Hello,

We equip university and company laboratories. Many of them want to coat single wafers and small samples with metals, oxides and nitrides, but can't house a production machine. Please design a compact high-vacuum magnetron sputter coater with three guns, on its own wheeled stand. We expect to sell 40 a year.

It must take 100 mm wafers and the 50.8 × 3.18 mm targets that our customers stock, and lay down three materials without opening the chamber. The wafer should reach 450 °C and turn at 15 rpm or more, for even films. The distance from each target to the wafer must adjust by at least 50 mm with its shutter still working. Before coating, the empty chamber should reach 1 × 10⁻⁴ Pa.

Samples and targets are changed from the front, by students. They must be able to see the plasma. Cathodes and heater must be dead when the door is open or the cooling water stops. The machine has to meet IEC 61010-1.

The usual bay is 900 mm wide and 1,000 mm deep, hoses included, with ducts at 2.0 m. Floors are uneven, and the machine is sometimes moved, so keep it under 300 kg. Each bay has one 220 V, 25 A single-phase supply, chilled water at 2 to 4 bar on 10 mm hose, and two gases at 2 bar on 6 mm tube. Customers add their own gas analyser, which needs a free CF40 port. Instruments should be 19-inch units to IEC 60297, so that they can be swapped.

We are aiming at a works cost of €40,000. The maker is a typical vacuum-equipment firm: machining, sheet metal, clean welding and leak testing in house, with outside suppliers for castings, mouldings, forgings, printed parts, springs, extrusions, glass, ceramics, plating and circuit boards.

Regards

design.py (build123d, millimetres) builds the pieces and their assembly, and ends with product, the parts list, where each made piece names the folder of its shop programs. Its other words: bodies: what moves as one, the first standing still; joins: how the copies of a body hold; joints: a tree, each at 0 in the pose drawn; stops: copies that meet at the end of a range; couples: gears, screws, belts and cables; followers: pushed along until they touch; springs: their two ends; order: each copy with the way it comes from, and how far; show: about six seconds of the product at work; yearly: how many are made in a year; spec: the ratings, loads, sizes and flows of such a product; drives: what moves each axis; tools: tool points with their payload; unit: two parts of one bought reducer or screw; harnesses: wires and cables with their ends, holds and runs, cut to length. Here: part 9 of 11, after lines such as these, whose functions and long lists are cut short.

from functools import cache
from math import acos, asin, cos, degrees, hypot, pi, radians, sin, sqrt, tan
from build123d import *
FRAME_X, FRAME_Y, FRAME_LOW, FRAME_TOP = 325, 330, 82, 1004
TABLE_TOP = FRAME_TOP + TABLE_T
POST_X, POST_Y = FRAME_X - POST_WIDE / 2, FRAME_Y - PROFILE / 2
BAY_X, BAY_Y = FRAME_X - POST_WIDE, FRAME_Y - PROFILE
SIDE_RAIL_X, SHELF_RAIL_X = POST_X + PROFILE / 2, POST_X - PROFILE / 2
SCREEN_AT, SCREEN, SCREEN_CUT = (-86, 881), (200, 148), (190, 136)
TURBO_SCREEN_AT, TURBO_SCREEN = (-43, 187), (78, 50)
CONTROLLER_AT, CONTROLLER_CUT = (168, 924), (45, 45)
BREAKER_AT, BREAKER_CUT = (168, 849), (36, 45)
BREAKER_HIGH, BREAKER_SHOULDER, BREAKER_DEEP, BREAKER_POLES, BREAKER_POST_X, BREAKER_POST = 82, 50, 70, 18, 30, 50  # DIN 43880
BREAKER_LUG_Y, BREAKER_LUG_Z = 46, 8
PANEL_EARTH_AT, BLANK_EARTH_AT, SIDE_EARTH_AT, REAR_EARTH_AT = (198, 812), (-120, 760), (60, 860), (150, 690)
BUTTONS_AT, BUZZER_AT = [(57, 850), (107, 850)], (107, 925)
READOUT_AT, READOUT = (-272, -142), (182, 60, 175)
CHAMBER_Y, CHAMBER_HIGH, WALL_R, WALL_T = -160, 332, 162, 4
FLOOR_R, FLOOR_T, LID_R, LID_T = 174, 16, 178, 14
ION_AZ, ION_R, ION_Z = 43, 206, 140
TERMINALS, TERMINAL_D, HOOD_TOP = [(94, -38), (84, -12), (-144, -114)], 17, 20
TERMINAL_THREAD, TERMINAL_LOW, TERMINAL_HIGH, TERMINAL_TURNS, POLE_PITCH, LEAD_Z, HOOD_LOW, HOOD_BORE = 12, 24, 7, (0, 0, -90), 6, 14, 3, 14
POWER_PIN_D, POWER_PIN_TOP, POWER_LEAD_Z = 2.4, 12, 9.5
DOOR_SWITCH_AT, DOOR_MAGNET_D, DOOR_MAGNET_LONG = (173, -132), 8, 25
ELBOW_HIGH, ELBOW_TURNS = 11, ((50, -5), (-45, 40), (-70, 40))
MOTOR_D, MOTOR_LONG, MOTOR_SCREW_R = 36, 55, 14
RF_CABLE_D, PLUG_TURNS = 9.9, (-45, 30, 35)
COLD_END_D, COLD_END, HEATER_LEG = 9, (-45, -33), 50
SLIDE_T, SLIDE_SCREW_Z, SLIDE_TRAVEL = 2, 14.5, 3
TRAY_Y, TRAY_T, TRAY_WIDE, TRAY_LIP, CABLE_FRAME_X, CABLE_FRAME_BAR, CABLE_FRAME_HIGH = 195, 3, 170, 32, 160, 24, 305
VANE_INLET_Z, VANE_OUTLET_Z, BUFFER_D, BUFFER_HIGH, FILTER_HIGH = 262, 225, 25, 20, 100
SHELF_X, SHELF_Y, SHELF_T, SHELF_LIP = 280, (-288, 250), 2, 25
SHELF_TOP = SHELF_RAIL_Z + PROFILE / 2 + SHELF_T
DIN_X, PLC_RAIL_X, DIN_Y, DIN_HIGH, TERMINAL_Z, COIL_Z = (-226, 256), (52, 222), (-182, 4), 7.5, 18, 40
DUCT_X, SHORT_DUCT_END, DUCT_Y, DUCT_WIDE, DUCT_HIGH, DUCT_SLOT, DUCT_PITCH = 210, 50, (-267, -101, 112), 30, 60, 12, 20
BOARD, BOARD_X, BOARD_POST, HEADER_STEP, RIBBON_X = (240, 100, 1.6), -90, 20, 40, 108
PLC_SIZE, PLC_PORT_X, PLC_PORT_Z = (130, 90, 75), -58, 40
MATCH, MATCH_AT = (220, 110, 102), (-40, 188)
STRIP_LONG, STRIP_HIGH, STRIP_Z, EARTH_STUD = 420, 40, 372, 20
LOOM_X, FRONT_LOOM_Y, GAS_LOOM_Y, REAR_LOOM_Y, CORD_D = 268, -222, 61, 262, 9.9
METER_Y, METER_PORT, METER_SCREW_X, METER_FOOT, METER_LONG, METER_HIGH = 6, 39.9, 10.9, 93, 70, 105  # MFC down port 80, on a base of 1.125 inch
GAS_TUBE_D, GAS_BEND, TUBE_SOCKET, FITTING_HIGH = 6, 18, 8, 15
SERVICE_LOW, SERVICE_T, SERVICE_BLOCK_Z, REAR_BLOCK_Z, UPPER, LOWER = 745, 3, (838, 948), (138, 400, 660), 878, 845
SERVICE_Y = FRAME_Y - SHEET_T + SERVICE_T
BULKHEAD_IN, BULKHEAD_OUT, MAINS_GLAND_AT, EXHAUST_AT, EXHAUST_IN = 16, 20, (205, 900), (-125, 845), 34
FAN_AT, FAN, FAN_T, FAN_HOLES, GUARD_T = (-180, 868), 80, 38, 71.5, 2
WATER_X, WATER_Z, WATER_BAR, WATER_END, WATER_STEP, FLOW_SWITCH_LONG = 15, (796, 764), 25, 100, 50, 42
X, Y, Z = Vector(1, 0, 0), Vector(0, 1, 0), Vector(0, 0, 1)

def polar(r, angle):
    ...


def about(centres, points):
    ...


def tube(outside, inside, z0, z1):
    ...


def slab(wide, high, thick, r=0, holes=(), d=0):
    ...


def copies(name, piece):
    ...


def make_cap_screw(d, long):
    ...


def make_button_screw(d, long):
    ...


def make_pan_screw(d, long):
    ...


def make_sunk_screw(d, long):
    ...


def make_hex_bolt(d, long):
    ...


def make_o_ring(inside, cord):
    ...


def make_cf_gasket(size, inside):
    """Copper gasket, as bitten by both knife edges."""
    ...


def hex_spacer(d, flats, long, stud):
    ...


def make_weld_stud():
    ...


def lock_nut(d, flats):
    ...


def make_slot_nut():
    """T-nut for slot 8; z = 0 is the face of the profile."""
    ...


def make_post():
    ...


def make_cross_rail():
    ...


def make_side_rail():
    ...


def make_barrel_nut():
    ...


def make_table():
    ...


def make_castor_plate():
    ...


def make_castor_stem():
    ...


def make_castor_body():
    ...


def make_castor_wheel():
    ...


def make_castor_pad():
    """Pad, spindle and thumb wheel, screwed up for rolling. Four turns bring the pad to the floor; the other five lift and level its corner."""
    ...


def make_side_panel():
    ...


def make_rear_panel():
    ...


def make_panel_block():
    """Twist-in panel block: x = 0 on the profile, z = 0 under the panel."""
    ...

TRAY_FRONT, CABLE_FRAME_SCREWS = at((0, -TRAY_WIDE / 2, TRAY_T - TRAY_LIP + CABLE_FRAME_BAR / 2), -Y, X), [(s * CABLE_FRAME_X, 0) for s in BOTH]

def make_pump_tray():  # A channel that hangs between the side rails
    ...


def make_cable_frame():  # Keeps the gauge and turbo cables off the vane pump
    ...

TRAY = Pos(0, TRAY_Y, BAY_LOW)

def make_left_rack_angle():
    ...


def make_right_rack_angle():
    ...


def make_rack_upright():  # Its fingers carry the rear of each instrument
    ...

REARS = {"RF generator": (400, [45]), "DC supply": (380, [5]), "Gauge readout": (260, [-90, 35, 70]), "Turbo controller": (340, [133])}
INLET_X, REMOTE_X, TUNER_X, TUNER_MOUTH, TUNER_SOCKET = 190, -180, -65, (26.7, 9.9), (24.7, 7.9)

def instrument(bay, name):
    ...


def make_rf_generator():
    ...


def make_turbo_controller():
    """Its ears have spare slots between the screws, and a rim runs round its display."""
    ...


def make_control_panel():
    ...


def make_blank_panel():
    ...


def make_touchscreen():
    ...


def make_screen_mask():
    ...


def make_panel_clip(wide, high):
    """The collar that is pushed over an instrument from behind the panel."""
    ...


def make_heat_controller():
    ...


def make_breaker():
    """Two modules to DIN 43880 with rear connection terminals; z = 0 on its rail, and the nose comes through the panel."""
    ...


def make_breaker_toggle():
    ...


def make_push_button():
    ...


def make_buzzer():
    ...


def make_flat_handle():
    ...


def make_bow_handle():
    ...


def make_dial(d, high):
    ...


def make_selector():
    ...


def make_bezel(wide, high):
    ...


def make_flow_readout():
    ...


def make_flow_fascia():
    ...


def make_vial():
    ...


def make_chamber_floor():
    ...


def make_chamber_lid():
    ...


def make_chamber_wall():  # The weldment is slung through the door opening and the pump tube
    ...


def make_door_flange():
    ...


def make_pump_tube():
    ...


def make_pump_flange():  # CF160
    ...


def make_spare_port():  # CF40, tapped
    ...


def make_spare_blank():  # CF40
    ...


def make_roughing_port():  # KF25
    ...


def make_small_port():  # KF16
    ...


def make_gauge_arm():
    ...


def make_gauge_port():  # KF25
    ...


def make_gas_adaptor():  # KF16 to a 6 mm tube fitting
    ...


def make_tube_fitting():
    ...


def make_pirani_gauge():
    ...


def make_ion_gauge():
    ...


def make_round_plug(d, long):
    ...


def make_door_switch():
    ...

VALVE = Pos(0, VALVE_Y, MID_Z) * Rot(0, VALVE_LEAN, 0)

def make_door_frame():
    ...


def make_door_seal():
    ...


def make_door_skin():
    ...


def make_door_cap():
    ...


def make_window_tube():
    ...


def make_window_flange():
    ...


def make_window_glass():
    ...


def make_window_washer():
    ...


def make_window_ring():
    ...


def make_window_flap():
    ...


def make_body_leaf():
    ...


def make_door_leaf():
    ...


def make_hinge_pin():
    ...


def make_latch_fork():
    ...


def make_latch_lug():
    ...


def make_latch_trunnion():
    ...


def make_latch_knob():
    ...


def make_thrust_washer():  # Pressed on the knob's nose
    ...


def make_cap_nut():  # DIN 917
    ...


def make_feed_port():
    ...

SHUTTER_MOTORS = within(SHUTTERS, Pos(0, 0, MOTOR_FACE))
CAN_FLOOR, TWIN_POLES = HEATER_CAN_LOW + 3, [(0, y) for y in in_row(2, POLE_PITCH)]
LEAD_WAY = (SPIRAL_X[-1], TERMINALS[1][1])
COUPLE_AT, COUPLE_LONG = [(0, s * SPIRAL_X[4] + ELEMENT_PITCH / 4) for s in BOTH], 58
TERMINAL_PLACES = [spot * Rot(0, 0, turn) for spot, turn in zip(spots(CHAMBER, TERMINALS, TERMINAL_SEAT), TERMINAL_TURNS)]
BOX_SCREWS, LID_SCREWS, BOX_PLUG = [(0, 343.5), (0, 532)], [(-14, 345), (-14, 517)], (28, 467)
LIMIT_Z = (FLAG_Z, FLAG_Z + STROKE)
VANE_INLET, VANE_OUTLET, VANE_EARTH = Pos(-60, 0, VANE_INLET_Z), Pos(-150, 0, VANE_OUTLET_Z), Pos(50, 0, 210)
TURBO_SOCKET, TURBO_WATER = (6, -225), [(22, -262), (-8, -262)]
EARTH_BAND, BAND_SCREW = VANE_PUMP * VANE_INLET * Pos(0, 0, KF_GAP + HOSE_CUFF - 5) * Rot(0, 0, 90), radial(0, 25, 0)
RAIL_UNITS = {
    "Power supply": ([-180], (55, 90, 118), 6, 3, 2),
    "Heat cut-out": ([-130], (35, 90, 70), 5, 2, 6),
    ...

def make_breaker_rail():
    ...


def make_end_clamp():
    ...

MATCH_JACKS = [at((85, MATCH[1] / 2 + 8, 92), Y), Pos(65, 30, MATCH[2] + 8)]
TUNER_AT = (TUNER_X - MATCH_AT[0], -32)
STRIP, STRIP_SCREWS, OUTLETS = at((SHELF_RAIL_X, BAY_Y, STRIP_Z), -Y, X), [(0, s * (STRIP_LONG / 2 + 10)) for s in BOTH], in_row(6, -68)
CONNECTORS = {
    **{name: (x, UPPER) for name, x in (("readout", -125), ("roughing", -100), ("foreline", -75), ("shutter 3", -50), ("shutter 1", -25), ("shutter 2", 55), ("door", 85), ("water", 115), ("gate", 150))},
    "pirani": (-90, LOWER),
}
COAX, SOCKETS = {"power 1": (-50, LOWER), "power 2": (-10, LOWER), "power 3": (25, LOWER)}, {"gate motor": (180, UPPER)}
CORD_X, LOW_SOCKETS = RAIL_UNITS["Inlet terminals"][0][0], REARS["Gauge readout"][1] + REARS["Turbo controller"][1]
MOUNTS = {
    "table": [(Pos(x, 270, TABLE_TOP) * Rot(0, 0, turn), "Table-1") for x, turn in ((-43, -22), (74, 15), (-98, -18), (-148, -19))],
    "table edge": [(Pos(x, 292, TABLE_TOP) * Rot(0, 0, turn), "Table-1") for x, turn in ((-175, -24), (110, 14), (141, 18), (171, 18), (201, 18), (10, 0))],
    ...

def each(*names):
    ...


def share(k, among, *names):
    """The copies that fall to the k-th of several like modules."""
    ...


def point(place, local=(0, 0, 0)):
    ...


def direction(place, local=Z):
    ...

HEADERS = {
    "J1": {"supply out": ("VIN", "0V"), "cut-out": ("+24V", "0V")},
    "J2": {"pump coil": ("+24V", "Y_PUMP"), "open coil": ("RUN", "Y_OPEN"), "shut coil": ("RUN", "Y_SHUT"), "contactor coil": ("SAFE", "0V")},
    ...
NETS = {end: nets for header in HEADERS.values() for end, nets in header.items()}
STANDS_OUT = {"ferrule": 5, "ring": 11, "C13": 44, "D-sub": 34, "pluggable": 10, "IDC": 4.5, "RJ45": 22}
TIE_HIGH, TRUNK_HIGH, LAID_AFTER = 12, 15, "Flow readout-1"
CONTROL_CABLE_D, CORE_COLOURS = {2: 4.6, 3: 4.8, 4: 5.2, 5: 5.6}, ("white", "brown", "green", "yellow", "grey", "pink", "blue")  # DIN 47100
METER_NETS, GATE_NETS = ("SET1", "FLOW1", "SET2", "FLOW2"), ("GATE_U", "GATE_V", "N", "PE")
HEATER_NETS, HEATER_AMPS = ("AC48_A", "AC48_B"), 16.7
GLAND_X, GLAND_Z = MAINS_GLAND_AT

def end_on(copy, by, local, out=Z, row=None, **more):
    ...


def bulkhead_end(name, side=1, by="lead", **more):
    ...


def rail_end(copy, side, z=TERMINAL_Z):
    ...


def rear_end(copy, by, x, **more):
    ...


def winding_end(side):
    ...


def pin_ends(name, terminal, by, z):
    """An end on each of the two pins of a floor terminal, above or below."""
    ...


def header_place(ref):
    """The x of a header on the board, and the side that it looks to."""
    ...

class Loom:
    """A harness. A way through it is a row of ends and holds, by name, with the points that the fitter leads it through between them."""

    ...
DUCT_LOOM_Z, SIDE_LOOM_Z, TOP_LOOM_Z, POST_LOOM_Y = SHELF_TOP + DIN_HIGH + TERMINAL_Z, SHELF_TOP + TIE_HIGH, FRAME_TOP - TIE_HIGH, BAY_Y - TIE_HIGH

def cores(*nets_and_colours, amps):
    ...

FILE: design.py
def lead(name, kind, d, start, way, end, after=LAID_AFTER, bend=None, **more):
    """A single cable; in its way, a name with a number is a tie mount, and a name with a point is a gland in the service panel."""
    loom = Loom(name, {"from": start, "to": end}, after, 6 * d if bend is None else bend, dressed=d <= 6)

    def held(by, where):
        return loom.tie(by, where, 7 + d / 2) if by in MOUNTS else loom.hold(where, Y, by=by)

    loom.run("from", *[held(*stop) if isinstance(stop[0], str) else stop for stop in way], "to")
    return loom.cable(kind, d, "from", "to", **more)


def mains_loom():
    units = {
        "contactor": "Contactor-1", "fuses 1": "Fuse terminals-1", "fuses 2": "Fuse terminals-2", "neutral": "Neutral terminals-1", "earth": "Earth terminals-1",
        "supply": "Power supply-1", "cut-out": "Heat cut-out-1", "heat relay": "Heater relay-1", "pump relay": "Motor relay-1", "open relay": "Motor relay-2", "shut relay": "Motor relay-3",
    }
    fronts, backs = {name: rail_end(copy, -1) for name, copy in units.items()}, {f"{name} back": rail_end(copy, 1) for name, copy in list(units.items())[:5]}
    loom = Loom("Mains loom", {
        **fronts, **backs, "inlet": rail_end("Inlet terminals-1", -1),
        **{name: end_on("Breaker-1", "ferrule", (0, s * BREAKER_LUG_Y, BREAKER_LUG_Z), -Z, X, pitch=BREAKER_POLES) for name, s in (("breaker in", 1), ("breaker out", -1))},
        "frame": end_on("Frame earth stud-1", "ring M6", (0, 0, EARTH_STUD), -X, Z), "chamber": end_on("Chamber earth stud-1", "ring M5", (0, 0, EARTH_STUD), X, Z),
        "panel": end_on("Panel earth stud-1", "ring M5", (0, 0, EARTH_STUD), Y, Z),
        "primary": winding_end(1),
        "strip": end_on("Socket strip-1", "screw", (-20, STRIP_LONG / 2 - 12, STRIP_HIGH / 2), -X, Z, pitch=6),
        "gate": bulkhead_end("gate motor", -1, row=X, pitch=3), "service": end_on("Panel earth stud-2", "ring M5", (0, 0, EARTH_STUD), X, Z),
    }, bend=20)
    z, breaker_x, braided = DUCT_LOOM_Z, BREAKER_AT[0], {"cover": "braid"}
    corner = loom.fork((246, DUCT_Y[0], z), X, ("inlet", (CORD_X, DUCT_Y[0], z)))
    side = loom.fork((LOOM_X, -60, SIDE_LOOM_Z), Y)
    loom.run(loom.duct(0, 1, fronts)[-1], corner)
    loom.run(loom.duct(1, 1, backs)[-1], (228, DUCT_Y[1], z + 14), (LOOM_X, DUCT_Y[1], z + 4), side)
    rear = loom.fork((LOOM_X, 215, SIDE_LOOM_Z + 4), Y, ("strip", (200, 272, 575), (178, 278, 620), (205, 282, 672), (258, 258, 676)), cover="conduit 10", dressed=False)
    loom.run(corner, (285, DUCT_Y[0], z), (285, -235, z), (LOOM_X, -215, SIDE_LOOM_Z), loom.tie("right"), side, loom.tie("right", 1), loom.tie("right", 2), rear, **braided)
    earth = loom.spots["service"]
    service = loom.fork((POST_X, POST_LOOM_Y, 800), Z, ("service", earth + X * 25, (240, POST_LOOM_Y - 4, 825), (POST_X, POST_LOOM_Y, 825)))
    loom.run(rear, (POST_X, POST_LOOM_Y, z), loom.tie("rear right"), service, (POST_X, POST_LOOM_Y, UPPER), (loom.spots["gate"].X, POST_LOOM_Y, UPPER), "gate", **braided)
    breaker = loom.fork((215, -228, BREAKER_AT[1]), -X, *[(end, (breaker_x, -228, loom.spots[end].Z)) for end in ("breaker in", "breaker out")])
    loom.run("panel", *[(PANEL_EARTH_AT[0], y, high) for y, high in ((loom.spots["panel"].Y, 765), (-228, 765), (-228, BREAKER_AT[1]))], breaker)
    post = loom.fork((POST_X, -POST_LOOM_Y, 800), Z, ("frame",), (breaker, (POST_X - 15, -228, BREAKER_AT[1]), (POST_X, -POST_LOOM_Y + 10, 830)))
    floor = loom.fork((195, -172, TOP_LOOM_Z), -X, ("chamber", (155, -140, TOP_LOOM_Z + 2), (180, -172, TOP_LOOM_Z)))
    primary = loom.spots["primary"]
    loom.run("primary", primary - Y * 80, (primary.X, -172, TOP_LOOM_Z - 8), floor)
    loom.run(
        corner, (275, DUCT_Y[0], z), (POST_X, -POST_LOOM_Y, z + 45), loom.tie("front right"), post, loom.tie("front right", 1), (POST_X, -POST_LOOM_Y, 940), (262, -230, TOP_LOOM_Z - 20), (260, -172, TOP_LOOM_Z),
        loom.tie("heater"), floor, **braided)
    main, heavy, medium, light = "4 mm2", "2.5 mm2", "1.5 mm2", "0.75 mm2"
    return loom.wires(*[(net, start, end, f"{size} {'green-yellow' if net == 'PE' else 'blue' if net[0] == 'N' else 'brown'}", amps) for net, start, end, size, amps in (
        ("L_IN", "inlet.1", "breaker in.1", main, 18), ("N_IN", "inlet.2", "breaker in.2", main, 18), ("PE", "inlet.3", "earth.3", main, 0),
        ("L", "breaker out.1", "fuses 1.1", main, 18), ("L", "fuses 1.3", "fuses 2.1", main, 5.2), ("N", "breaker out.2", "neutral.3", main, 18),
        ("GUNS_F", "fuses 1 back.1", "contactor back.1", medium, 9), ("HEAT_F", "fuses 1 back.2", "contactor back.2", light, 3.8),
        ("GUNS", "contactor.1", "strip.1", medium, 9), ("HEAT_K", "contactor.2", "cut-out.1", light, 3.8),
        ("HEAT_C", "cut-out.2", "heat relay.1", light, 3.8), ("HEAT", "heat relay.2", "primary.1", light, 3.8),
        ("N", "neutral.2", "contactor.3", light, 3.8), ("N_HEAT", "contactor back.3", "primary.2", light, 3.8),
        ("GATE_F", "fuses 1 back.3", "open relay.1", light, 0.2), ("GATE_U", "open relay.2", "gate.1", light, 0.2),
        ("GATE_NC", "open relay.3", "shut relay.1", light, 0.2), ("GATE_V", "shut relay.2", "gate.2", light, 0.2), ("N", "neutral back.2", "gate.3", light, 0.2),
        ("SUPPLY", "fuses 2 back.1", "supply.1", light, 0.7), ("N", "neutral.1", "supply.2", light, 0.7), ("PE", "earth.1", "supply.3", light, 0),
        ("PUMP_F", "fuses 2 back.2", "pump relay.1", light, 2), ("PUMP", "pump relay.2", "strip.2", light, 2),
        ("RACK", "fuses 2 back.3", "strip.3", light, 2.5), ("N", "neutral back.1", "strip.4", main, 13.5),
        ("PE", "earth back.1", "strip.5", heavy, 0), ("PE", "earth back.2", "service.1", heavy, 0), ("PE", "earth.2", "frame.1", heavy, 0), ("PE", "earth back.3", "chamber.1", heavy, 0),
        ("PE", "frame.1", "panel.1", heavy, 0), ("PE", "service.1", "gate.4", light, 0),
    )])


def control_loom():
    on_rail = {
        **{name: rail_end(copy, 1) for name, copy in zip(("supply out", "cut-out", "heat relay", "pump coil", "open coil", "shut coil"), each(*RAIL_UNITS))},
        "contactor coil": rail_end("Contactor-1", 1, COIL_Z),
    }
    remotes = {name: rear_end(copy, "D-sub 9", REMOTE_X, keyed="length of the branch") for name, copy in zip(("rf", "dc 1", "dc 2", "gauge", "turbo drive"), each(*REARS))}
    on_panel = {name: bulkhead_end(name, -1, "solder", row=X, pitch=1.8) for name in CONNECTORS if name in NETS}
    loom = Loom("Control loom", {
        **on_rail, **remotes, **on_panel,
        **{name: end_on(copy, "solder", (0, 0, -30), -Z, X, pitch=6) for name, copy in zip(("start", "stop", "buzzer"), each("Push button", "Buzzer"))},
        "touchscreen": end_on("Touchscreen-1", "ferrule", (-60, 50, -32), -Z, X, pitch=5), "controller": end_on("Heat controller-1", "ferrule", (0, 0, -80), -Z, X, pitch=6),
        "stage motor": end_on("Stage motor-1", "lead", (0, 0, MOTOR_LONG), Z, X, pitch=2),
        **pin_ends("control couple", 0, "screw", -TERMINAL_LOW), **pin_ends("limit couple", 2, "screw", -TERMINAL_LOW),
        **{f"gas valve {k}": end_on(f"Gas valve-{k}", "lead", (0, -10, 36), -Y, X, pitch=3) for k in (1, 2, 3)},
        **{f"meter {k}": end_on(f"Flow controller-{k}", "D-sub 9", (0, -METER_LONG / 2, 85), -Y, Z, keyed="length of the branch") for k in (1, 2)},
        "fan": end_on("Fan-1", "lead", (0, -FAN / 2, 8 - FAN_T), -Y, X, pitch=2),
    }, bend=22)
    for ref in HEADERS:
        x, side = header_place(ref)
        loom.on_board(ref, (x, side * (BOARD[1] / 2 + STANDS_OUT["pluggable"]), BOARD[2] + 3.6), out=[0, side, 0], keyed="coding pegs")
    spot, z, braided = loom.spots, DUCT_LOOM_Z, {"cover": "grey braid"}
    low, high, post = (level + way * TRUNK_HIGH for level, way in ((SHELF_TOP, 1), (FRAME_TOP, -1), (BAY_Y, -1)))

    def tie(where, k=0, more=0):
        return loom.tie(where, k, TRUNK_HIGH + more)

    def hanging(end, y):
        return end, (spot[end].X, y, spot[end].Z), (spot[end].X, y, high)

    # In the ducts, and along the left edge of the shelf
    middle, back = loom.duct(1, -1, [*on_rail, *list(HEADERS)[:6]], 24), loom.duct(2, -1, list(HEADERS)[6:], 24, through=True)
    mouth = loom.fork((-DUCT_X - 22, DUCT_Y[1], z), -X, (middle[-1],))
    side = loom.fork((-LOOM_X, DUCT_Y[2] + 46, low + 3), Y, (back[-1], (28 - LOOM_X, DUCT_Y[2], z), (-LOOM_X, DUCT_Y[2] + 27, low + 3)))

    # To the gas block
    def from_gas_block(end):
        return end, (spot[end].X, GAS_LOOM_Y - 10 * ("meter" in end), spot[end].Z), (spot[end].X, GAS_LOOM_Y, SIDE_LOOM_Z)

    gas = [loom.fork((spot[f"meter {k}"].X - 22, GAS_LOOM_Y, SIDE_LOOM_Z), X, *map(from_gas_block, (f"gas valve {k}", f"meter {k}"))) for k in (1, 2)]
    loom.run(back[0], (66, DUCT_Y[2], z), (76, GAS_LOOM_Y, SIDE_LOOM_Z), first := loom.tie("gas"), *gas)
    loom.run(*from_gas_block("gas valve 3"), first)

    # Up the front post, and under the table to the control panel and the stage
    for name, terminal in (("control couple", 0), ("limit couple", 2)):
        x, y = TERMINALS[terminal]
        loom.strip(name, (x, CHAMBER_Y + y, high - 2), -Z, *loom.pin_tails(name, high + 8))
    motor, limit, control = spot["stage motor"], spot["limit couple"], spot["control couple"]
    top = [loom.fork((x, FRONT_LOOM_Y, high), X, *branches) for x, *branches in (
        (-170, hanging("touchscreen", FRONT_LOOM_Y)),
        (-100, ("limit couple", limit - Z * 20, (-85, -240, high - 22), (-80, FRONT_LOOM_Y, high))),
        (-60, ("stage motor", motor - Z * 25, (-35, FRONT_LOOM_Y, motor.Z - 25), (-35, FRONT_LOOM_Y, high))),
        (34, hanging("start", FRONT_LOOM_Y)),
        (60, ("control couple", control - Z * 24, (control.X, FRONT_LOOM_Y, high - 26), (control.X - 14, FRONT_LOOM_Y, high))),
        (84, hanging("stop", FRONT_LOOM_Y), ("buzzer", (BUZZER_AT[0], -245, BUZZER_AT[1]), (BUZZER_AT[0], FRONT_LOOM_Y, high))),
    )]
    loom.run(
        mouth, (-LOOM_X, DUCT_Y[1], z), tie("left"), (-LOOM_X, -215, low), (-POST_X, -post, low + 10), tie("front left"), tie("front left", 1),
        (-POST_X, -post, 935), (-240, FRONT_LOOM_Y, high), tie("front"), *top[:3], tie("front", 1), *top[3:], last := tie("front", 2, -2), **braided)
    loom.run(*hanging("controller", FRONT_LOOM_Y), last)

    # Up the rear post and under the table to the service panel, and down the post to the instruments
    rear = loom.fork((-LOOM_X, 190, low + 3), Y)
    loom.run(mouth, (-LOOM_X, DUCT_Y[1], z), tie("left", 1), side, tie("left", 2, 3), rear, **braided)
    drops = [("fan", spot["fan"] + Z * 20, (FAN_AT[0], REAR_LOOM_Y, high)), *[hanging(end, REAR_LOOM_Y) for end in on_panel]]
    panel = [loom.fork((spot[drop[0]].X - 24, REAR_LOOM_Y, high), X, drop, *drops[-1:] * (drop is drops[-2])) for drop in drops[:-1]]
    loom.run(
        rear, (-LOOM_X, 215, low + 3), (-POST_X, post, low + 10), tie("rear left", 3, 2), tie("rear left", 4, 2), (-POST_X, post, 900), (-262, REAR_LOOM_Y, high),
        tie("service", 0, 1), *panel[:6], tie("service", 1, -1), *panel[6:], **braided)
    reaches = [(end, spot[end] + Y * 50, (-LOOM_X + 10, spot[end].Y + 85, spot[end].Z), (-POST_X, POST_LOOM_Y - 25, min(spot[end].Z, 540))) for end in remotes]
    rack = [loom.fork((-POST_X, POST_LOOM_Y, level), -Z, reach) for level, reach in zip((570, 500, 405, 315), reaches)]
    loom.run(
        rear, (-LOOM_X, 215, low + 3), (-215, 268, low), (-215, 272, 598), (-POST_X, POST_LOOM_Y, 598), rack[0], loom.tie("rear left", 2), rack[1], loom.tie("rear left", 1), *rack[2:],
        last := loom.tie("rear left", 0, 10), **braided)
    loom.run(*reaches[-1], last)

    def multicore(start, start_pin, end, end_pin, nets, amps):
        rows = [[net, str(start_pin + k), str(end_pin + k), CORE_COLOURS[k], amps] for k, net in enumerate(nets)]
        loom.cable(f"{len(nets)}x0.34 grey control cable", CONTROL_CABLE_D[len(nets)], start, end, cores=rows)

    # Single wires on the shelf; a cable to all that lies beyond it
    for ref, header in HEADERS.items():
        pin = 1
        for end, nets in header.items():
            if end in on_rail:
                loom.wires(*[(net, f"{ref}.{pin + k}", f"{end}.{k + 1}", "0.5 mm2 " + ("white" if net == "0V" else "blue"), 4.5 if end == "supply out" else 0.3) for k, net in enumerate(nets)])
            elif end == "gas valve 3":  # The vent lock: its plus goes by the second contact of the cut-out
                loom.wires(*[(net, start, stop, "0.5 mm2 blue", 0.2) for net, start, stop in (
                    (nets[0], f"{ref}.{pin}", "cut-out.5"), ("VENT", "cut-out.6", f"{end}.1"), (nets[1], f"{ref}.{pin + 1}", f"{end}.2"))])
            else:
                multicore(ref, pin, end, 1, nets, 0.9)
            pin += len(nets)
    multicore("controller", 3, "heat relay", 1, ("FIRE_A", "FIRE_B"), 0.02)
    for k in (1, 2):
        multicore(f"meter {k}", 3, "readout", 2 * k + 1, METER_NETS[2 * k - 2:2 * k], 0.02)
    for name, end, pin in (("control", "controller", 4), ("limit", "cut-out", 2)):
        poles = [(k, f"{name.upper()}_{pole}", colour) for k, pole, colour in ((1, "P", "green"), (2, "N", "white"))]
        loom.cable("green type K cable", 3, f"{name} couple", end, cores=[[net, str(k), str(pin + k), colour, 0] for k, net, colour in poles])
        loom.wires(*[(net, f"{name} couple.{k}", f"{name} couple {k}.1", f"AWG24 {colour}", 0) for k, net, colour in poles])
    return loom.entry


def heater_feed():
    loom = Loom("Heater feed", {"secondary": winding_end(-1), **pin_ends("heater", 1, "screw", -TERMINAL_LOW)}, bend=20)
    (x, y, _), start = point(TERMINAL_PLACES[1]), loom.spots["secondary"]
    fork = loom.fork((x, y, FRAME_TOP - 32), -Z, *loom.pin_tails("heater", FRAME_TOP - 15))
    loom.run(fork, (x, y, start.Z - 30), (x, y + 50, start.Z - 30), start - Y * 35, "secondary")
    return loom.wires(*[(net, f"secondary.{k}", f"heater {k}.1", "4 mm2 red", HEATER_AMPS) for k, net in enumerate(HEATER_NETS, 1)])


def hose_bond():
    loom = Loom("Hose bond", {
        "hose": end_on("Earth band-1", "ring M5", BAND_SCREW.position, -Y, X), "pump": end_on("Vane pump-1", "ring M5", VANE_EARTH.position, -X, Z),
    }, "Hose earth screw-2")
    loom.run("hose", loom.spots["hose"] + X * 25, loom.spots["pump"] - X * 25 + Z * 2, "pump")
    return loom.wires(("PE", "pump.1", "hose.1", "2.5 mm2 green-yellow", 0))


def earth_strap(name, shelf_stud, out, way, cover_stud):
    """From a stud of the shelf to that of a cover, with a loop that lets the cover be lifted away."""
    loom = Loom(f"{name} earth strap", {
        "shelf": end_on(shelf_stud, "ring M5", (0, 0, EARTH_STUD), out, Z), "cover": end_on(cover_stud, "ring M5", (0, 0, EARTH_STUD), -X, Z),
    }, bend=20, dressed=False)
    loom.run("shelf", *way, "cover")
    return loom.wires(("PE", "shelf.1", "cover.1", "4 mm2 green-yellow flex", 0))


def plc_ribbon():
    loom = Loom("PLC ribbon", {"plc": end_on("PLC-1", "IDC 40", (PLC_PORT_X, 0, PLC_PORT_Z), Z, Y, exit=[-1, 0, 0])}, bend=0)
    loom.on_board("J13", (RIBBON_X, 0, BOARD[2] + 13), exit=[1, 0, 0])
    loom.run("J13", "plc")
    return loom.cable("ribbon 40-way", 1, "J13", "plc", amps=0.4)


MAINS_CORES = (("L", "brown"), ("N", "blue"), ("PE", "green-yellow"))


def outlet_end(k):
    return end_on("Socket strip-1", "C13", (0, OUTLETS[k], STRIP_HIGH), Z, Y, keyed="tags")


def power_cord(name, copy, outlet, amps):
    start, end = outlet_end(outlet), rear_end(copy, "C13", INLET_X)
    (x0, y0, z0), (x1, y1, z1) = start["at"], end["at"]
    way = [(x0, min(y0 - 70, y1 + 130), z0), (x1, y1 + 70, z1)]
    return lead(f"{name} cord", "3x1 black mains cable", 6.5, start, way, end, cores=cores(*MAINS_CORES, amps=amps))


def riser(name, kind, d, copy, x, mount, end):
    """From the back of an instrument, over the vane pump and up behind the shelf."""
    start, tie = rear_end(copy, "lead", x), MOUNTS["lip"][mount][0].position
    (_, y, z), (x1, y1, z1), rise = start["at"], end["at"], tie.Y + 7 + d / 2
    _, front, bar = point(TRAY * TRAY_FRONT, (x, CABLE_FRAME_HIGH, TRAY_T + 7 + d / 2))
    low = [(x, front, z), ("frame", LOW_SOCKETS.index(x)), (x, front, bar + 30), (tie.X, rise, 570)] if x in LOW_SOCKETS else [(x, y + 60, z), (tie.X, rise, max(z, 480))]
    top = [(x1, rise, z1)] if y1 > rise else [(tie.X, rise, 660), (x1, y1 + 45, 695), (x1, y1 + 45, z1)]
    return lead(name, kind, d, start, [*low, ("lip", mount), *top], end)


def tuner_lead():
    """The generator feeds the servos of the match, reads its detector and sets both capacitors; its keys preset them for ignition."""
    start, end = rear_end("RF generator-1", "D-sub 15", TUNER_X), end_on("Matching network-1", "D-sub 15", (*TUNER_AT, MATCH[2]), Z, X)
    (x, y, z), rise = end["at"], SHELF_Y[1] + 10
    return lead("Tuner lead", "grey 15-core screened control cable", 6, start, [(x, rise, start["at"][2]), ("lip", 7), (x, rise, z + 80), (x, y, z + 80)], end, amps=1)

CABINET_WIRING = [
    lead("Mains cord", "3x4 black mains cable", CORD_D, end_on("Mains plug-1", "lead", (0, 0, 45)), [
        (323, 358, 935), (280, 410, 940), (GLAND_X, 410, GLAND_Z), ("Mains gland-1", (GLAND_X, SERVICE_Y + 8, GLAND_Z)), (GLAND_X, 280, GLAND_Z), (240, 240, 780), (240, 210, SIDE_LOOM_Z),
        ("cord", 2), ("cord", 1), ("cord", 0), (CORD_X, -100, SIDE_LOOM_Z),
    ], rail_end("Inlet terminals-1", 1), cores=cores(*MAINS_CORES, amps=18)),
    mains_loom(),
    control_loom(),
    plc_ribbon(),
    lead("Screen link", "grey Cat6", 5.5, end_on("Touchscreen-1", "RJ45", (70, -55, -32), -Z, X), [(-16, -230, 826), (137, -100, 820), (137, DIN_Y[1], 820)], end_on("PLC-1", "RJ45", (0, 0, PLC_SIZE[2]), Z, X)),
    *[power_cord(*cord) for cord in (("RF", "RF generator-1", 0, 3), ("DC 1", "DC supply-1", 1, 3), ("DC 2", "DC supply-2", 2, 3), ("Gauge", "Gauge readout-1", 4, 0.2), ("Turbo", "Turbo controller-1", 5, 2.3))],
    lead("Pump cord", "3x1 black mains cable", 6.5, outlet_end(3), [(SHELF_RAIL_X, 165, 338), (200, 165, 338), (165, 195, 342)], end_on("Vane pump-1", "lead", (125, 0, 197), X), cores=cores(*MAINS_CORES, amps=2)),
    riser("Pirani riser", "black gauge cable", 5, "Gauge readout-1", -90, 0, bulkhead_end("pirani", -1)),
    riser("DC 1 riser", "black coax RG58", 5, "DC supply-1", 5, 1, bulkhead_end("power 1", -1)),
    riser("DC 2 riser", "black coax RG58", 5, "DC supply-2", 5, 2, bulkhead_end("power 2", -1)),
    riser("RF riser", "black coax RG142", 5, "RF generator-1", 45, 3, end_on("Matching network-1", "lead", MATCH_JACKS[0].position, Y)),
    riser("Ion riser", "black gauge cable", 6, "Gauge readout-1", 70, 4, bulkhead_end("ion", -1)),
    riser("Collector riser", "black coax RG174", 2.8, "Gauge readout-1", 35, 8, bulkhead_end("collector", -1)),
    riser("Turbo riser", "black motor cable", 10, "Turbo controller-1", 133, 5, bulkhead_end("turbo", -1)),
    lead("Matched lead", "black coax RG393", RF_CABLE_D, end_on("Matching network-1", "lead", MATCH_JACKS[1].position), [(COAX["power 3"][0], y, z) for y, z in ((218, 790), (241, 822), (275, LOWER))], bulkhead_end("power 3", -1), bend=60),
    lead(
        "Exhaust hose", "white PU hose 10x8", 10, end_on("Mist filter-1", "fitting", (0, 0, FILTER_HIGH)), [(-148, 200, 510), (EXHAUST_AT[0], 262, 590), ("lip", 6), (EXHAUST_AT[0], 295, 770)],
        end_on("Exhaust elbow-1", "fitting", (0, 26, -EXHAUST_IN), Y)),
    hose_bond(),
    tuner_lead(),
    heater_feed(),
    earth_strap("Front", "Shelf earth stud-1", Y, [(-232, -215, 674), (-232, -215, 750), (-205, -307, 760)], "Panel earth stud-3"),
    earth_strap("Left", "Shelf earth stud-2", Y, [(-235, 70, 674), (-235, 70, 840), (-303, 30, SIDE_EARTH_AT[1])], "Cover earth stud-1"),
    earth_strap("Right", "Shelf earth stud-3", -X, [(150, -63, 674), (150, -63, 830), (303, -40, SIDE_EARTH_AT[1])], "Cover earth stud-2"),
    earth_strap("Rear", "Shelf earth stud-4", -X, [(100, 270, 540), (150, 308, 540)], "Cover earth stud-3"),
]


# ---------------------------------------------------------------- Wires in the motor cans, the chamber and the switch box

def can_wires(k):
    motor = SHUTTER_MOTORS[k]
    loom = Loom(f"Can wires {k + 1}", {
        "motor": end_on(f"Shutter motor-{k + 1}", "lead", (12, 0, MOTOR_LONG), Z, Y, pitch=1.2), "plug": end_on(f"Shutter plug-{k + 1}", "solder", (0, 0, -5), -Z, Y, pitch=1.6),
    }, f"Shutter motor-{k + 1}", bend=4)
    loom.run("motor", *[point(motor, (*polar(r, angle), MOTOR_LONG + 5.5)) for r, angle in ((12, 0), *[(14, 60 * n) for n in range(1, 6)], (0, 0))], "plug")
    colours = ("red", "black", "brown", "blue", "white")
    return loom.wires(*[(net, f"plug.{n + 1}", f"motor.{n + 1}", f"AWG28 {colours[n]}", 0.2) for n, net in enumerate(NETS[f"shutter {k + 1}"])])


LEAD_LEVEL = TABLE_TOP + FLOOR_T + LEAD_Z


def heater_wire(k, net):
    """Bare in alumina beads, welded to a leg of the heater and to the side of its pin."""
    loom = Loom(f"Heater wire {k}", {
        "heater": end_on("Heater-1", "weld", (*about([LEAD_WAY], TWIN_POLES)[k - 1], -HEATER_LEG), -Z), "pin": end_on(f"Power terminal pin-{k}", "weld", (-POWER_PIN_D / 2, 0, POWER_LEAD_Z), -X),
    }, "Heater screw-3", bend=11)
    leg, pin = loom.spots.values()
    loom.run("heater", (leg.X, leg.Y, pin.Z), "pin")
    return loom.wires((net, "pin.1", "heater.1", "4 mm2 white, bare nickel-plated copper in alumina beads", HEATER_AMPS))


def couple_wires(k, name, terminal, through=()):
    """From under the heater can to the slot of a hood, and down into the screw clamps on its pins."""
    start, place = end_on(f"Thermocouple-{k}", "lead", (0, 0, COUPLE_LONG), Z, X, pitch=1.6), TERMINAL_PLACES[terminal]
    loom = Loom(f"{name} couple wires", {"stage": start, **pin_ends("pin", terminal, "screw", TERMINAL_HIGH)}, "Heater screw-3", bend=6)
    fork = loom.fork(point(place, (-20, 0, LEAD_Z)), direction(place, X), *loom.pin_tails("pin", LEAD_LEVEL))
    loom.run("stage", (*start["at"][:2], LEAD_LEVEL - 4), *through, fork)
    return loom.wires(*[(f"{name.upper()}_{pole}", f"pin {n}.1", f"stage.{n}", f"AWG24 white, bare {alloy} in alumina beads", 0) for n, pole, alloy in ((1, "P", "NiCr"), (2, "N", "NiAl"))])


def switch_box_wires():
    loom = Loom("Switch box wires", {
        "in": end_on("Valve plug-1", "solder", (0, 0, -5), -Z, Y, pitch=3),
        **{name: end_on(f"Limit switch-{k}", "solder", (4, 0, 3.2), X, Y, pitch=8) for k, name in enumerate(("shut", "open"), 1)},
    }, "Valve plug-1", bend=4)
    x, z = BOX_PLUG
    fork = loom.fork(point(VALVE, (x, -6, z)), direction(VALVE, Y), ("in",))
    for name, level, raised in zip(("shut", "open"), LIMIT_Z, (SLIDE_T, 0)):
        loom.run(name, point(VALVE, (9.2 + raised, 20.5, level)), point(VALVE, (20, 20.5, level)), point(VALVE, (x, 3, z + (12 if level > z else -12))), point(VALVE, (x, 3, z)), fork)
    return loom.wires(*[(net, f"in.{k}", end, "0.25 mm2 grey", 0.02) for net, k, end in (("+24V", 1, "open.1"), ("+24V", 1, "shut.1"), ("X_OPEN", 2, "open.2"), ("X_SHUT", 3, "shut.2"))])


MODULE_WIRING = [
    *map(can_wires, range(3)),
    # The heater's cold end reaches 270 C and the thermocouples' tails 380 C: no plastic goes into the chamber with them
    *[heater_wire(k, net) for k, net in enumerate(HEATER_NETS, 1)],
    couple_wires(1, "Control", 0),
    couple_wires(2, "Limit", 2, [(-45, -123, 1042), (-75, -138, 1050), (-105, -172, 1057), (-132, -208, 1055), (-144, -238, 1047)]),
    switch_box_wires(),
]


# ---------------------------------------------------------------- Leads and hoses from the table to the service panel

RED_HOSE, WHITE_HOSE = "red PU hose 6x4", "white PU hose 6x4"
LOOP = {"slack": 1.01, "step": 1}  # A free loop is cut close to its length
# The nets that go on from each bulkhead connector
LEAD_NETS = {**NETS, "gate motor": GATE_NETS, "readout": NETS["readout"] + METER_NETS}


def lead_cores(name):
    return {"cores": cores(*[(net, "green-yellow" if net == "PE" else colour) for net, colour in zip(LEAD_NETS[name], CORE_COLOURS)], amps=0.8)} if name in LEAD_NETS else {}


def drop_to(end):
    """The way from the table's rear edge down to the service panel."""
    x, y, z = end["at"]
    return [(x, min(y + 25 + (1040 - z) / 3, 460), (1030 + z) / 2), (x, y + 35, z + 4)]


def outer_loom(name, lines):
    return Loom(name, {key: end for line, near, far, *_ in lines for key, end in ((line, near), (f"{line} panel", far))}, "Vial-1", bend=0)


def tied(loom, way, d):
    return [loom.tie(*stop, 7 + d / 2) if isinstance(stop[0], str) else stop for stop in way]


def wrap(loom, lines, trunk, saddle):
    """Leads the lines in one sleeve over the table, and from there each to the service panel; gives the sleeve's upper mouth."""
    way = tied(loom, trunk[1:-1], 14)
    upper, lower = loom.fork(trunk[0], Vector(loom.spots.get(way[0], way[0])) - trunk[0]), loom.fork(trunk[-1], direction(MOUNTS["table"][saddle][0], Y))
    loom.run(upper, *way, loom.tie("table", saddle, 14), lower, cover="white sleeve")
    for line, _, far, *_ in lines:
        loom.run(lower, *drop_to(far), f"{line} panel")
    return upper


def harness(name, lines, trunk=None, saddle=0, **how):
    """lines: name, end on the machine, end on the panel, kind, diameter and the points that the fitter leads it through; trunk: the points of a shared wrap."""
    loom = outer_loom(name, lines)
    mouth = trunk and wrap(loom, lines, trunk, saddle)
    for line, _, far, kind, d, through in lines:
        loom.run(line, *tied(loom, through, d), *[mouth] if trunk else [*drop_to(far), f"{line} panel"], **how)
        loom.cable(kind, d, line, f"{line} panel", **lead_cores(line))
    return loom.entry


def hose_end(copy):
    return end_on(copy, "fitting", (0, 0, FITTING_HIGH))


def to_bulkhead(name, copy, local, out, kind, d, through):
    return name, end_on(copy, "lead", local, out), bulkhead_end(name), kind, d, through


def gun_lines(k, feed, back, control):
    outlet = (k + 1) % 3 + 1
    elbows = [end_on(copy, "fitting", (0, FITTING_HIGH, ELBOW_HIGH), Y) for copy in share(k, 3, "Water fitting")]
    return [
        ("feed", elbows[0], hose_end(f"Gun outlet-{outlet}"), WHITE_HOSE, 6, feed),
        ("return", elbows[1], end_on(f"Flow switch-{outlet}", "fitting", (0, 0, FLOW_SWITCH_LONG)), WHITE_HOSE, 6, back),
        to_bulkhead(f"shutter {k + 1}", f"Shutter plug-{k + 1}", (0, 0, 25), Z, "grey control cable", 6, control),
    ]


def dc_gun_harness(k, feed, back, control, trunk):
    """Two red loops follow the gun as it is set, and are coupled to the white hoses that stand out of the wrap; the cathode's lead goes with the feed."""
    lines = [*gun_lines(k, feed, back, control), to_bulkhead(f"power {k + 1}", f"Power plug-{k + 1}", (14, 0, 6), X, "red coax RG316", 2.5, [])]
    loom = outer_loom(f"Gun {k + 1}", lines)
    mouth = wrap(loom, lines, trunk, k)
    meet = loom.fork(feed[0], Vector(feed[1]) - loom.spots["feed"], (f"power {k + 1}",), step=1)
    for line, way in (("feed", [meet, *feed[1:]]), ("return", back)):
        coupling = f"{line} coupling"
        loom.strip(coupling, way[-1], (Vector(trunk[0]) - way[-1]).normalized(), by="splice")
        loom.run(line, *way[:-1], coupling, **LOOP)
        loom.run(coupling, mouth, step=1)
        loom.cable(RED_HOSE, 6, line, coupling)
    loom.run(f"shutter {k + 1}", *control, mouth, **LOOP)
    for line, _, _, kind, d, _ in lines:
        loom.cable(kind, d, f"{line} coupling" if kind == WHITE_HOSE else line, f"{line} panel", **lead_cores(line))
    return loom.entry


def flow_switch_wires():
    """The three contacts lie in series."""
    switches = {f"switch {k}": end_on(copy, "lead", (0, 8.5, 16), Y, Z, pitch=2.5) for k, copy in enumerate(each("Flow switch"), 1)}
    loom = Loom("Flow switch wires", {**switches, "panel": bulkhead_end("water", row=X, pitch=2.5)}, "Vial-1")
    (x, _, z), y, low = loom.spots["panel"], loom.spots["switch 1"].Y, WATER_Z[1] - 30
    first, *others = [(name, (loom.spots[name].X, y, low)) for name in switches]
    forks = [loom.fork((tail[1][0] + 18, y, low), X, tail) for tail in others]
    loom.run(*first, forks[0])
    loom.run(*forks, (x, y, low), (x, y, z), "panel", cover="grey sleeve")
    chain = (("DOOR", "panel.1", "switch 1.1"), ("WATER_1", "switch 1.2", "switch 2.1"), ("WATER_2", "switch 2.2", "switch 3.1"), ("WATER", "switch 3.2", "panel.2"))
    return loom.wires(*[(*link, "0.34 mm2 blue", 0.6) for link in chain])


def ion_gauge_leads():
    """The collector's thin screened lead has a red boot; it runs with the filament's cable, and parts from it for a coaxial bulkhead of its own."""
    loom = Loom("Ion gauge", {
        "filament": end_on("Ion gauge plug-1", "lead", (0, 0, 25)), "collector": end_on("Ion gauge plug-1", "lead", (*polar(6, -ION_AZ), 25)),
        "panel": bulkhead_end("ion"), "coax panel": bulkhead_end("collector"),
    }, "Vial-1", bend=0)
    boot, meet = [loom.fork(spot, (3, 0.5, 2)) for spot in ((182, -14, 1298), (215, -9, 1319))], loom.fork((275, 14, 1304), (2, 1.3, -3))
    loom.run("collector", (160, -18, 1280), boot[0])
    loom.run(*boot, cover="red sleeve")
    loom.run(boot[1], (245, 0, 1324), meet)
    loom.run("filament", (158, -16, 1312), (205, -8, 1342), (250, 2, 1330), meet)
    apart = loom.fork((125.5, 339, 1028), direction(MOUNTS["table edge"][2][0], Y))
    loom.run(meet, (296, 40, 1240), (255, 75, 1135), (185, 160, 1032), loom.tie("table edge", 2), apart)
    for end, name in (("panel", "ion"), ("coax panel", "collector")):
        loom.run(apart, *drop_to(bulkhead_end(name)), end)
    loom.cable("black gauge cable", 6, "filament", "panel")
    return loom.cable("black coax RG174", 2.8, "collector", "coax panel")


HARNESSES = [
    *CABINET_WIRING,
    *MODULE_WIRING,
    dc_gun_harness(
        0, [(-248, -245, 1471), (-272, -226, 1465), (-288, -208, 1451), (-294, -186, 1427), (-280, -158, 1390), (-250, -134, 1353)],
        [(-200, -266, 1499), (-224, -259, 1498), (-247, -240, 1481), (-257, -206, 1448), (-250, -172, 1410), (-234, -134, 1362)],
        [(-245, -239, 1553), (-258, -223, 1559), (-266, -202, 1549), (-267, -178, 1508), (-256, -145, 1442), (-243, -124, 1388)],
        [(-226, -115, 1325), (-208, -92, 1297), (-174, -35, 1262), (-128, 25, 1205), (-118, 70, 1130), (-108, 125, 1050), ("gun", 0), (-15, 345, 1030)]),
    dc_gun_harness(
        1, [(246, -246, 1464), (274, -227, 1460), (297, -205, 1442), (307, -178, 1409), (298, -151, 1368), (268, -137, 1330)],
        [(190, -243, 1486), (195, -218, 1490), (195, -186, 1478), (204, -164, 1448), (222, -148, 1393), (238, -133, 1328)],
        [(203, -321, 1557), (214, -312, 1560), (231, -287, 1547), (249, -246, 1492), (258, -197, 1418), (252, -145, 1343)],
        [(244, -118, 1276), (235, -98, 1200), (236, -70, 1120), (205, 10, 1065), ("gun", 1), (55, 345, 1030)]),
    harness("Gun 3", gun_lines(
        2, [(-40, 80, 1466), (-68, 72, 1458), (-84, 50, 1426), (-90, 24, 1378)], [(-24, 60, 1500), (-52, 60, 1500), (-76, 38, 1466), (-88, 18, 1402)],
        [(39, 99, 1549), (25, 115, 1547), (4, 123, 1527), (-20, 107, 1485), (-56, 68, 1435), (-82, 28, 1385)],
    ), [(-87, 14, 1325), ("chamber", 0), (-96, 18, 1195), (-135, 90, 1165), (-135, 175, 1085), (-75, 345, 1030)], 2, **LOOP),
    # Behind the match the lead carries up to 9 A: it is heavy, and hangs free of the hoses
    harness("RF lead", [to_bulkhead("power 3", "RF plug-1", (22, 0, 10), X, "black coax RG393", RF_CABLE_D, [
        (-34, 120, 1474), (-52, 124, 1436), (-40, 90, 1404), (10, 58, 1396), (90, 52, 1393), (180, 50, 1372),
        (258, 50, 1328), (292, 58, 1245), (245, 95, 1130), (150, 150, 1070), (70, 180, 1055), (15, 225, 1040), ("table edge", 5), (12, 350, 1027)])]),
    harness("Vacuum valves", [
        to_bulkhead("pirani", "Pirani plug-1", (0, 0, 48), Z, "black gauge cable", 5, [(-298, -25, 1250), (-290, 45, 1205)]),
        to_bulkhead("roughing", "Roughing coil-1", (23.5, 0, 120), X, "grey valve cable", 4, [(-255, 10, 1205), (-255, 60, 1180)]),
        to_bulkhead("foreline", "Foreline coil-1", (-34.5, 0, 138), -X, "grey valve cable", 4, [(-322, 355, 1228), (-305, 200, 1215), (-290, 95, 1195)]),
    ], [(-245, 100, 1156), (-200, 140, 1120), (-175, 190, 1050), (-122, 345, 1028)], 3),
    harness("Gate switches", [to_bulkhead("gate", "Valve plug-1", (0, 0, 25), Z, "grey control cable", 5, [(294, 20, 1525), (290, 25, 1400), (286, 42, 1280), (262, 90, 1150), (205, 180, 1035), ("table edge", 3), (153, 345, 1024)])]),
    harness("Gate motor", [to_bulkhead("gate motor", "Gate motor-1", (0, 29.5, -65), Y, "4x0.75 grey mains cable", 6.5, [
        point(VALVE, (-85, 75, 460)), point(VALVE, (-35, 65, 380)), point(VALVE, (-20, 48, 300)), ("valve", 0), ("valve", 1), (140, 145, 1190), (195, 185, 1090), (215, 245, 1030), ("table edge", 4), (183, 345, 1025)])]),
    ion_gauge_leads(),
    harness("Turbo lead", [to_bulkhead("turbo", "Turbo plug-1", (0, 0, 42), Z, "black motor cable", 10, [(195, 364, 1168), (226, 385, 1095)])]),
    *[
        harness(f"Turbo {name}", [(name, end_on("Turbo pump-1", "fitting", (104, *port), X), hose_end(outlet), f"{colour} PU hose 8x5", 8, way)], slack=1.01)
        for name, port, outlet, colour, way in (
            ("feed", TURBO_WATER[1], "Turbo outlet-1", "blue", [(187, 398, 1166), (231, 401, 1152), (274, 404, 1123), (301, 407, 1079), (305, 413, 1007), (255, 425, 945)]),
            ("return", TURBO_WATER[0], "Turbo outlet-2", "white", [(168, 398, 1198), (222, 401, 1183), (267, 404, 1158), (306, 407, 1114), (329, 413, 1020), (285, 435, 935)]),
        )
    ],
    harness("Gas line", [("gas", hose_end("Gas fitting-1"), bulkhead_end("gas", by="fitting"), "grey corrugated stainless hose 6x4", 6, [(255, -185, 1118), (250, -120, 1090), (200, -10, 1045), (160, 130, 1024), ("table edge", 1), (98, 345, 1024)])]),
    harness("Readout lead", [to_bulkhead("readout", "Flow readout-1", (0, -15, -READOUT[2]), -Z, "grey control cable", 5, [(-262, 100, 1022), ("table edge", 0), (-150, 348, 1023)])]),
    harness("Door lead", [to_bulkhead("door", "Door switch-1", (0, 0, 6), Z, "2x0.34 grey sensor cable", 4.6, [
        (174, -262, 1047), ("door lead", 0), (182, -110, 1020), ("door lead", 1), (60, 110, 1020), ("door lead", 2), (35, 348, 1020)])]),
    flow_switch_wires(),
]

if __name__ == "__main__":
    assembly = Compound(children=[
        *copies("Post", make_post()),  # Post
        *copies("Cross rail", make_cross_rail()),  # Cross rail
        *copies("Side rail", make_side_rail()),  # Side rail
        *copies("Barrel nut", make_barrel_nut()),  # Barrel nut
        *copies("Rail screw", make_button_screw(8, 40)),  # Rail screw
        *copies("Table", make_table()),  # Table
        *copies("Table screw", make_cap_screw(6, 35)),  # Table screw
        *copies("Castor plate", make_castor_plate()),  # Castor plate
        *copies("Castor screw", make_sunk_screw(8, 20)),  # Castor screw
        *copies("Castor stem", make_castor_stem()),  # Castor stem
        *copies("Castor body", make_castor_body()),  # Castor body
        *copies("Castor wheel", make_castor_wheel()),  # Castor wheel
        *copies("Castor pad", make_castor_pad()),  # Castor pad
        *copies("Side panel", make_side_panel()),  # Side panel
        *copies("Rear panel", make_rear_panel()),  # Rear panel
        *copies("Panel block", make_panel_block()),  # Panel block
        *copies("Button screw M5x10", make_button_screw(5, 10)),  # Button screw M5x10
        *copies("Pump tray", make_pump_tray()),  # Pump tray
        *copies("Slot nut", make_slot_nut()),  # Slot nut
        *copies("Button screw M6x12", make_button_screw(6, 12)),  # Button screw M6x12
        *copies("Cable frame", make_cable_frame()),  # Cable frame
        *copies("Left rack angle", make_left_rack_angle()),  # Left rack angle
        *copies("Right rack angle", make_right_rack_angle()),  # Right rack angle
        *copies("Rack upright", make_rack_upright()),  # Rack upright
        *copies("Rack screw", make_pan_screw(6, 10)),  # Rack screw
        *copies("Control panel", make_control_panel()),  # Control panel
        *copies("Blank panel", make_blank_panel()),  # Blank panel
        *copies("Touchscreen", make_touchscreen()),  # Touchscreen
        *copies("Screen mask", make_screen_mask()),  # Screen mask
        *copies("Screen glass", slab(152, 86, 0.8)),  # Screen glass
        *copies("Screen clip", make_panel_clip(*SCREEN_CUT)),  # Screen clip
        *copies("Heat controller", make_heat_controller()),  # Heat controller
        *copies("Heat display", slab(42, 28, 0.6)),  # Heat display
        *copies("Heat key", slab(7, 6, 1, 2)),  # Heat key
        *copies("Controller clip", make_panel_clip(*CONTROLLER_CUT)),  # Controller clip
        *copies("Breaker", make_breaker()),  # Breaker
        *copies("Breaker toggle", make_breaker_toggle()),  # Breaker toggle
        *copies("Breaker stud", make_weld_stud()),  # Breaker stud
        *copies("Breaker post", hex_spacer(5, 8, BREAKER_POST, 8)),  # Breaker post
        *copies("Breaker rail", make_breaker_rail()),  # Breaker rail
        *copies("Rail end clamp", make_end_clamp()),  # Rail end clamp
        *copies("Push button", make_push_button()),  # Push button
        *copies("Buzzer", make_buzzer()),  # Buzzer
        *copies("Button nut", lock_nut(16, 20)),  # Button nut
        *copies("RF generator", make_rf_generator()),  # RF generator
        *copies("RF display", slab(131, 40, 0.8)),  # RF display
        *copies("RF key", slab(15, 10, 1.2, 2)),  # RF key
        *copies("RF arrow key", slab(17, 16, 1.2, 2)),  # RF arrow key
        *copies("RF mains key", slab(24, 20, 7, 2)),  # RF mains key
        *copies("RF handle", make_flat_handle()),  # RF handle
        *copies("DC supply", instrument("dc 1", "DC supply")),  # DC supply
        *copies("DC display", slab(104, 41, 0.8)),  # DC display
        *copies("DC key", slab(12, 12, 1.2, 2)),  # DC key
        *copies("DC selector", make_selector()),  # DC selector
        *copies("DC dial", make_dial(42, 16)),  # DC dial
        *copies("Gauge readout", instrument("gauge", "Gauge readout")),  # Gauge readout
        *copies("Gauge display", slab(62, 21, 0.8)),  # Gauge display
        *copies("Gauge bezel", make_bezel(110, 32)),  # Gauge bezel
        *copies("Gauge key", slab(12, 11, 1, 2)),  # Gauge key
        *copies("Gauge lamp", tube(3, 0, 0, 1.2)),  # Gauge lamp
        *copies("Turbo controller", make_turbo_controller()),  # Turbo controller
        *copies("Turbo display", slab(*TURBO_SCREEN, 0.8)),  # Turbo display
        *copies("Turbo key", slab(15, 10, 1, 2)),  # Turbo key
        *copies("Turbo lamp", tube(4, 0, 0, 1.5)),  # Turbo lamp
        *copies("Turbo mains key", slab(18, 22, 6, 2)),  # Turbo mains key
        *copies("Turbo handle", make_bow_handle()),  # Turbo handle
        *copies("Flow readout", make_flow_readout()),  # Flow readout
        *copies("Flow fascia", make_flow_fascia()),  # Flow fascia
        *copies("Flow channel display", slab(24, 13, 0.6)),  # Flow channel display
        *copies("Flow set display", slab(58, 13, 0.6)),  # Flow set display
        *copies("Flow display", slab(88, 13, 0.6)),  # Flow display
        *copies("Flow rocker", slab(15, 21, 4, 1.5)),  # Flow rocker
        *copies("Flow key", tube(5, 0, 0, 1)),  # Flow key
        *copies("Vial", make_vial()),  # Vial
        *copies("Chamber floor", make_chamber_floor()),  # Chamber floor
        *copies("Chamber lid", make_chamber_lid()),  # Chamber lid
        *copies("Chamber wall", make_chamber_wall()),  # Chamber wall
        *copies("Door flange", make_door_flange()),  # Door flange
        *copies("Pump tube", make_pump_tube()),  # Pump tube
        *copies("Pump flange", make_pump_flange()),  # Pump flange
        *copies("Spare port", make_spare_port()),  # Spare port
        *copies("Spare blank", make_spare_blank()),  # Spare blank
        *copies("Spare gasket", make_cf_gasket(40, 38)),  # Spare gasket
        *copies("Spare bolt", make_hex_bolt(6, 25)),  # Spare bolt
        *copies("Roughing port", make_roughing_port()),  # Roughing port
        *copies("Small port", make_small_port()),  # Small port
        *copies("Gauge arm", make_gauge_arm()),  # Gauge arm
        *copies("Gauge port", make_gauge_port()),  # Gauge port
        *copies("Gas adaptor", make_gas_adaptor()),  # Gas adaptor
        *copies("Gas fitting", make_tube_fitting()),  # Gas fitting
        *copies("Pirani gauge", make_pirani_gauge()),  # Pirani gauge
        *copies("Pirani base", make_round_plug(33, 20)),  # Pirani base
        *copies("Pirani plug", make_round_plug(30, 48)),  # Pirani plug
        *copies("Ion gauge", make_ion_gauge()),  # Ion gauge
        *copies("Ion gauge plug", make_round_plug(34, 25)),  # Ion gauge plug
        *copies("Door switch", make_door_switch()),  # Door switch
        *copies("Door switch screw", make_cap_screw(3, 10)),  # Door switch screw
        *copies("Door frame", make_door_frame()),  # Door frame
        *copies("Door skin", make_door_skin()),  # Door skin
        *copies("Door cap", make_door_cap()),  # Door cap
        *copies("Door seal", make_door_seal()),  # Door seal
        *copies("Door magnet", tube(DOOR_MAGNET_D, 0, 0, DOOR_MAGNET_LONG)),  # Door magnet
        *copies("Window tube", make_window_tube()),  # Window tube
        *copies("Window flange", make_window_flange()),  # Window flange
        *copies("Window seal", make_o_ring(108, 3)),  # Window seal
        *copies("Window glass", make_window_glass()),  # Window glass
        *copies("Window washer", make_window_washer()),  # Window washer
        *copies("Window ring", make_window_ring()),  # Window ring
        *copies("Socket screw M5x16", make_cap_screw(5, 16)),  # Socket screw M5x16
        *copies("Window flap", make_window_flap()),  # Window flap
        *copies("Pan screw M3x5", make_pan_screw(3, 5)),  # Pan screw M3x5
        *copies("Body leaf", make_body_leaf()),  # Body leaf
        *copies("Door leaf", make_door_leaf()),  # Door leaf
        *copies("Hinge pin", make_hinge_pin()),  # Hinge pin
        *copies("Socket screw M5x12", make_cap_screw(5, 12)),  # Socket screw M5x12
        *copies("Latch fork", make_latch_fork()),  # Latch fork
        *copies("Latch lug", make_latch_lug()),  # Latch lug
        *copies("Socket screw M5x20", make_cap_screw(5, 20)),  # Socket screw M5x20
        *copies("Latch trunnion", make_latch_trunnion()),  # Latch trunnion
        *copies("Trunnion pin", tube(6, 0, 0, 24)),  # Trunnion pin
        *copies("Latch stud", tube(10, 0, -70, 0)),  # Latch stud
        *copies("Latch knob", make_latch_knob()),  # Latch knob
        *copies("Thrust washer", make_thrust_washer()),  # Thrust washer
        *copies("Latch stop nut", make_cap_nut()),  # Latch stop nut
        *copies("Feed port", make_feed_port()),  # Feed port
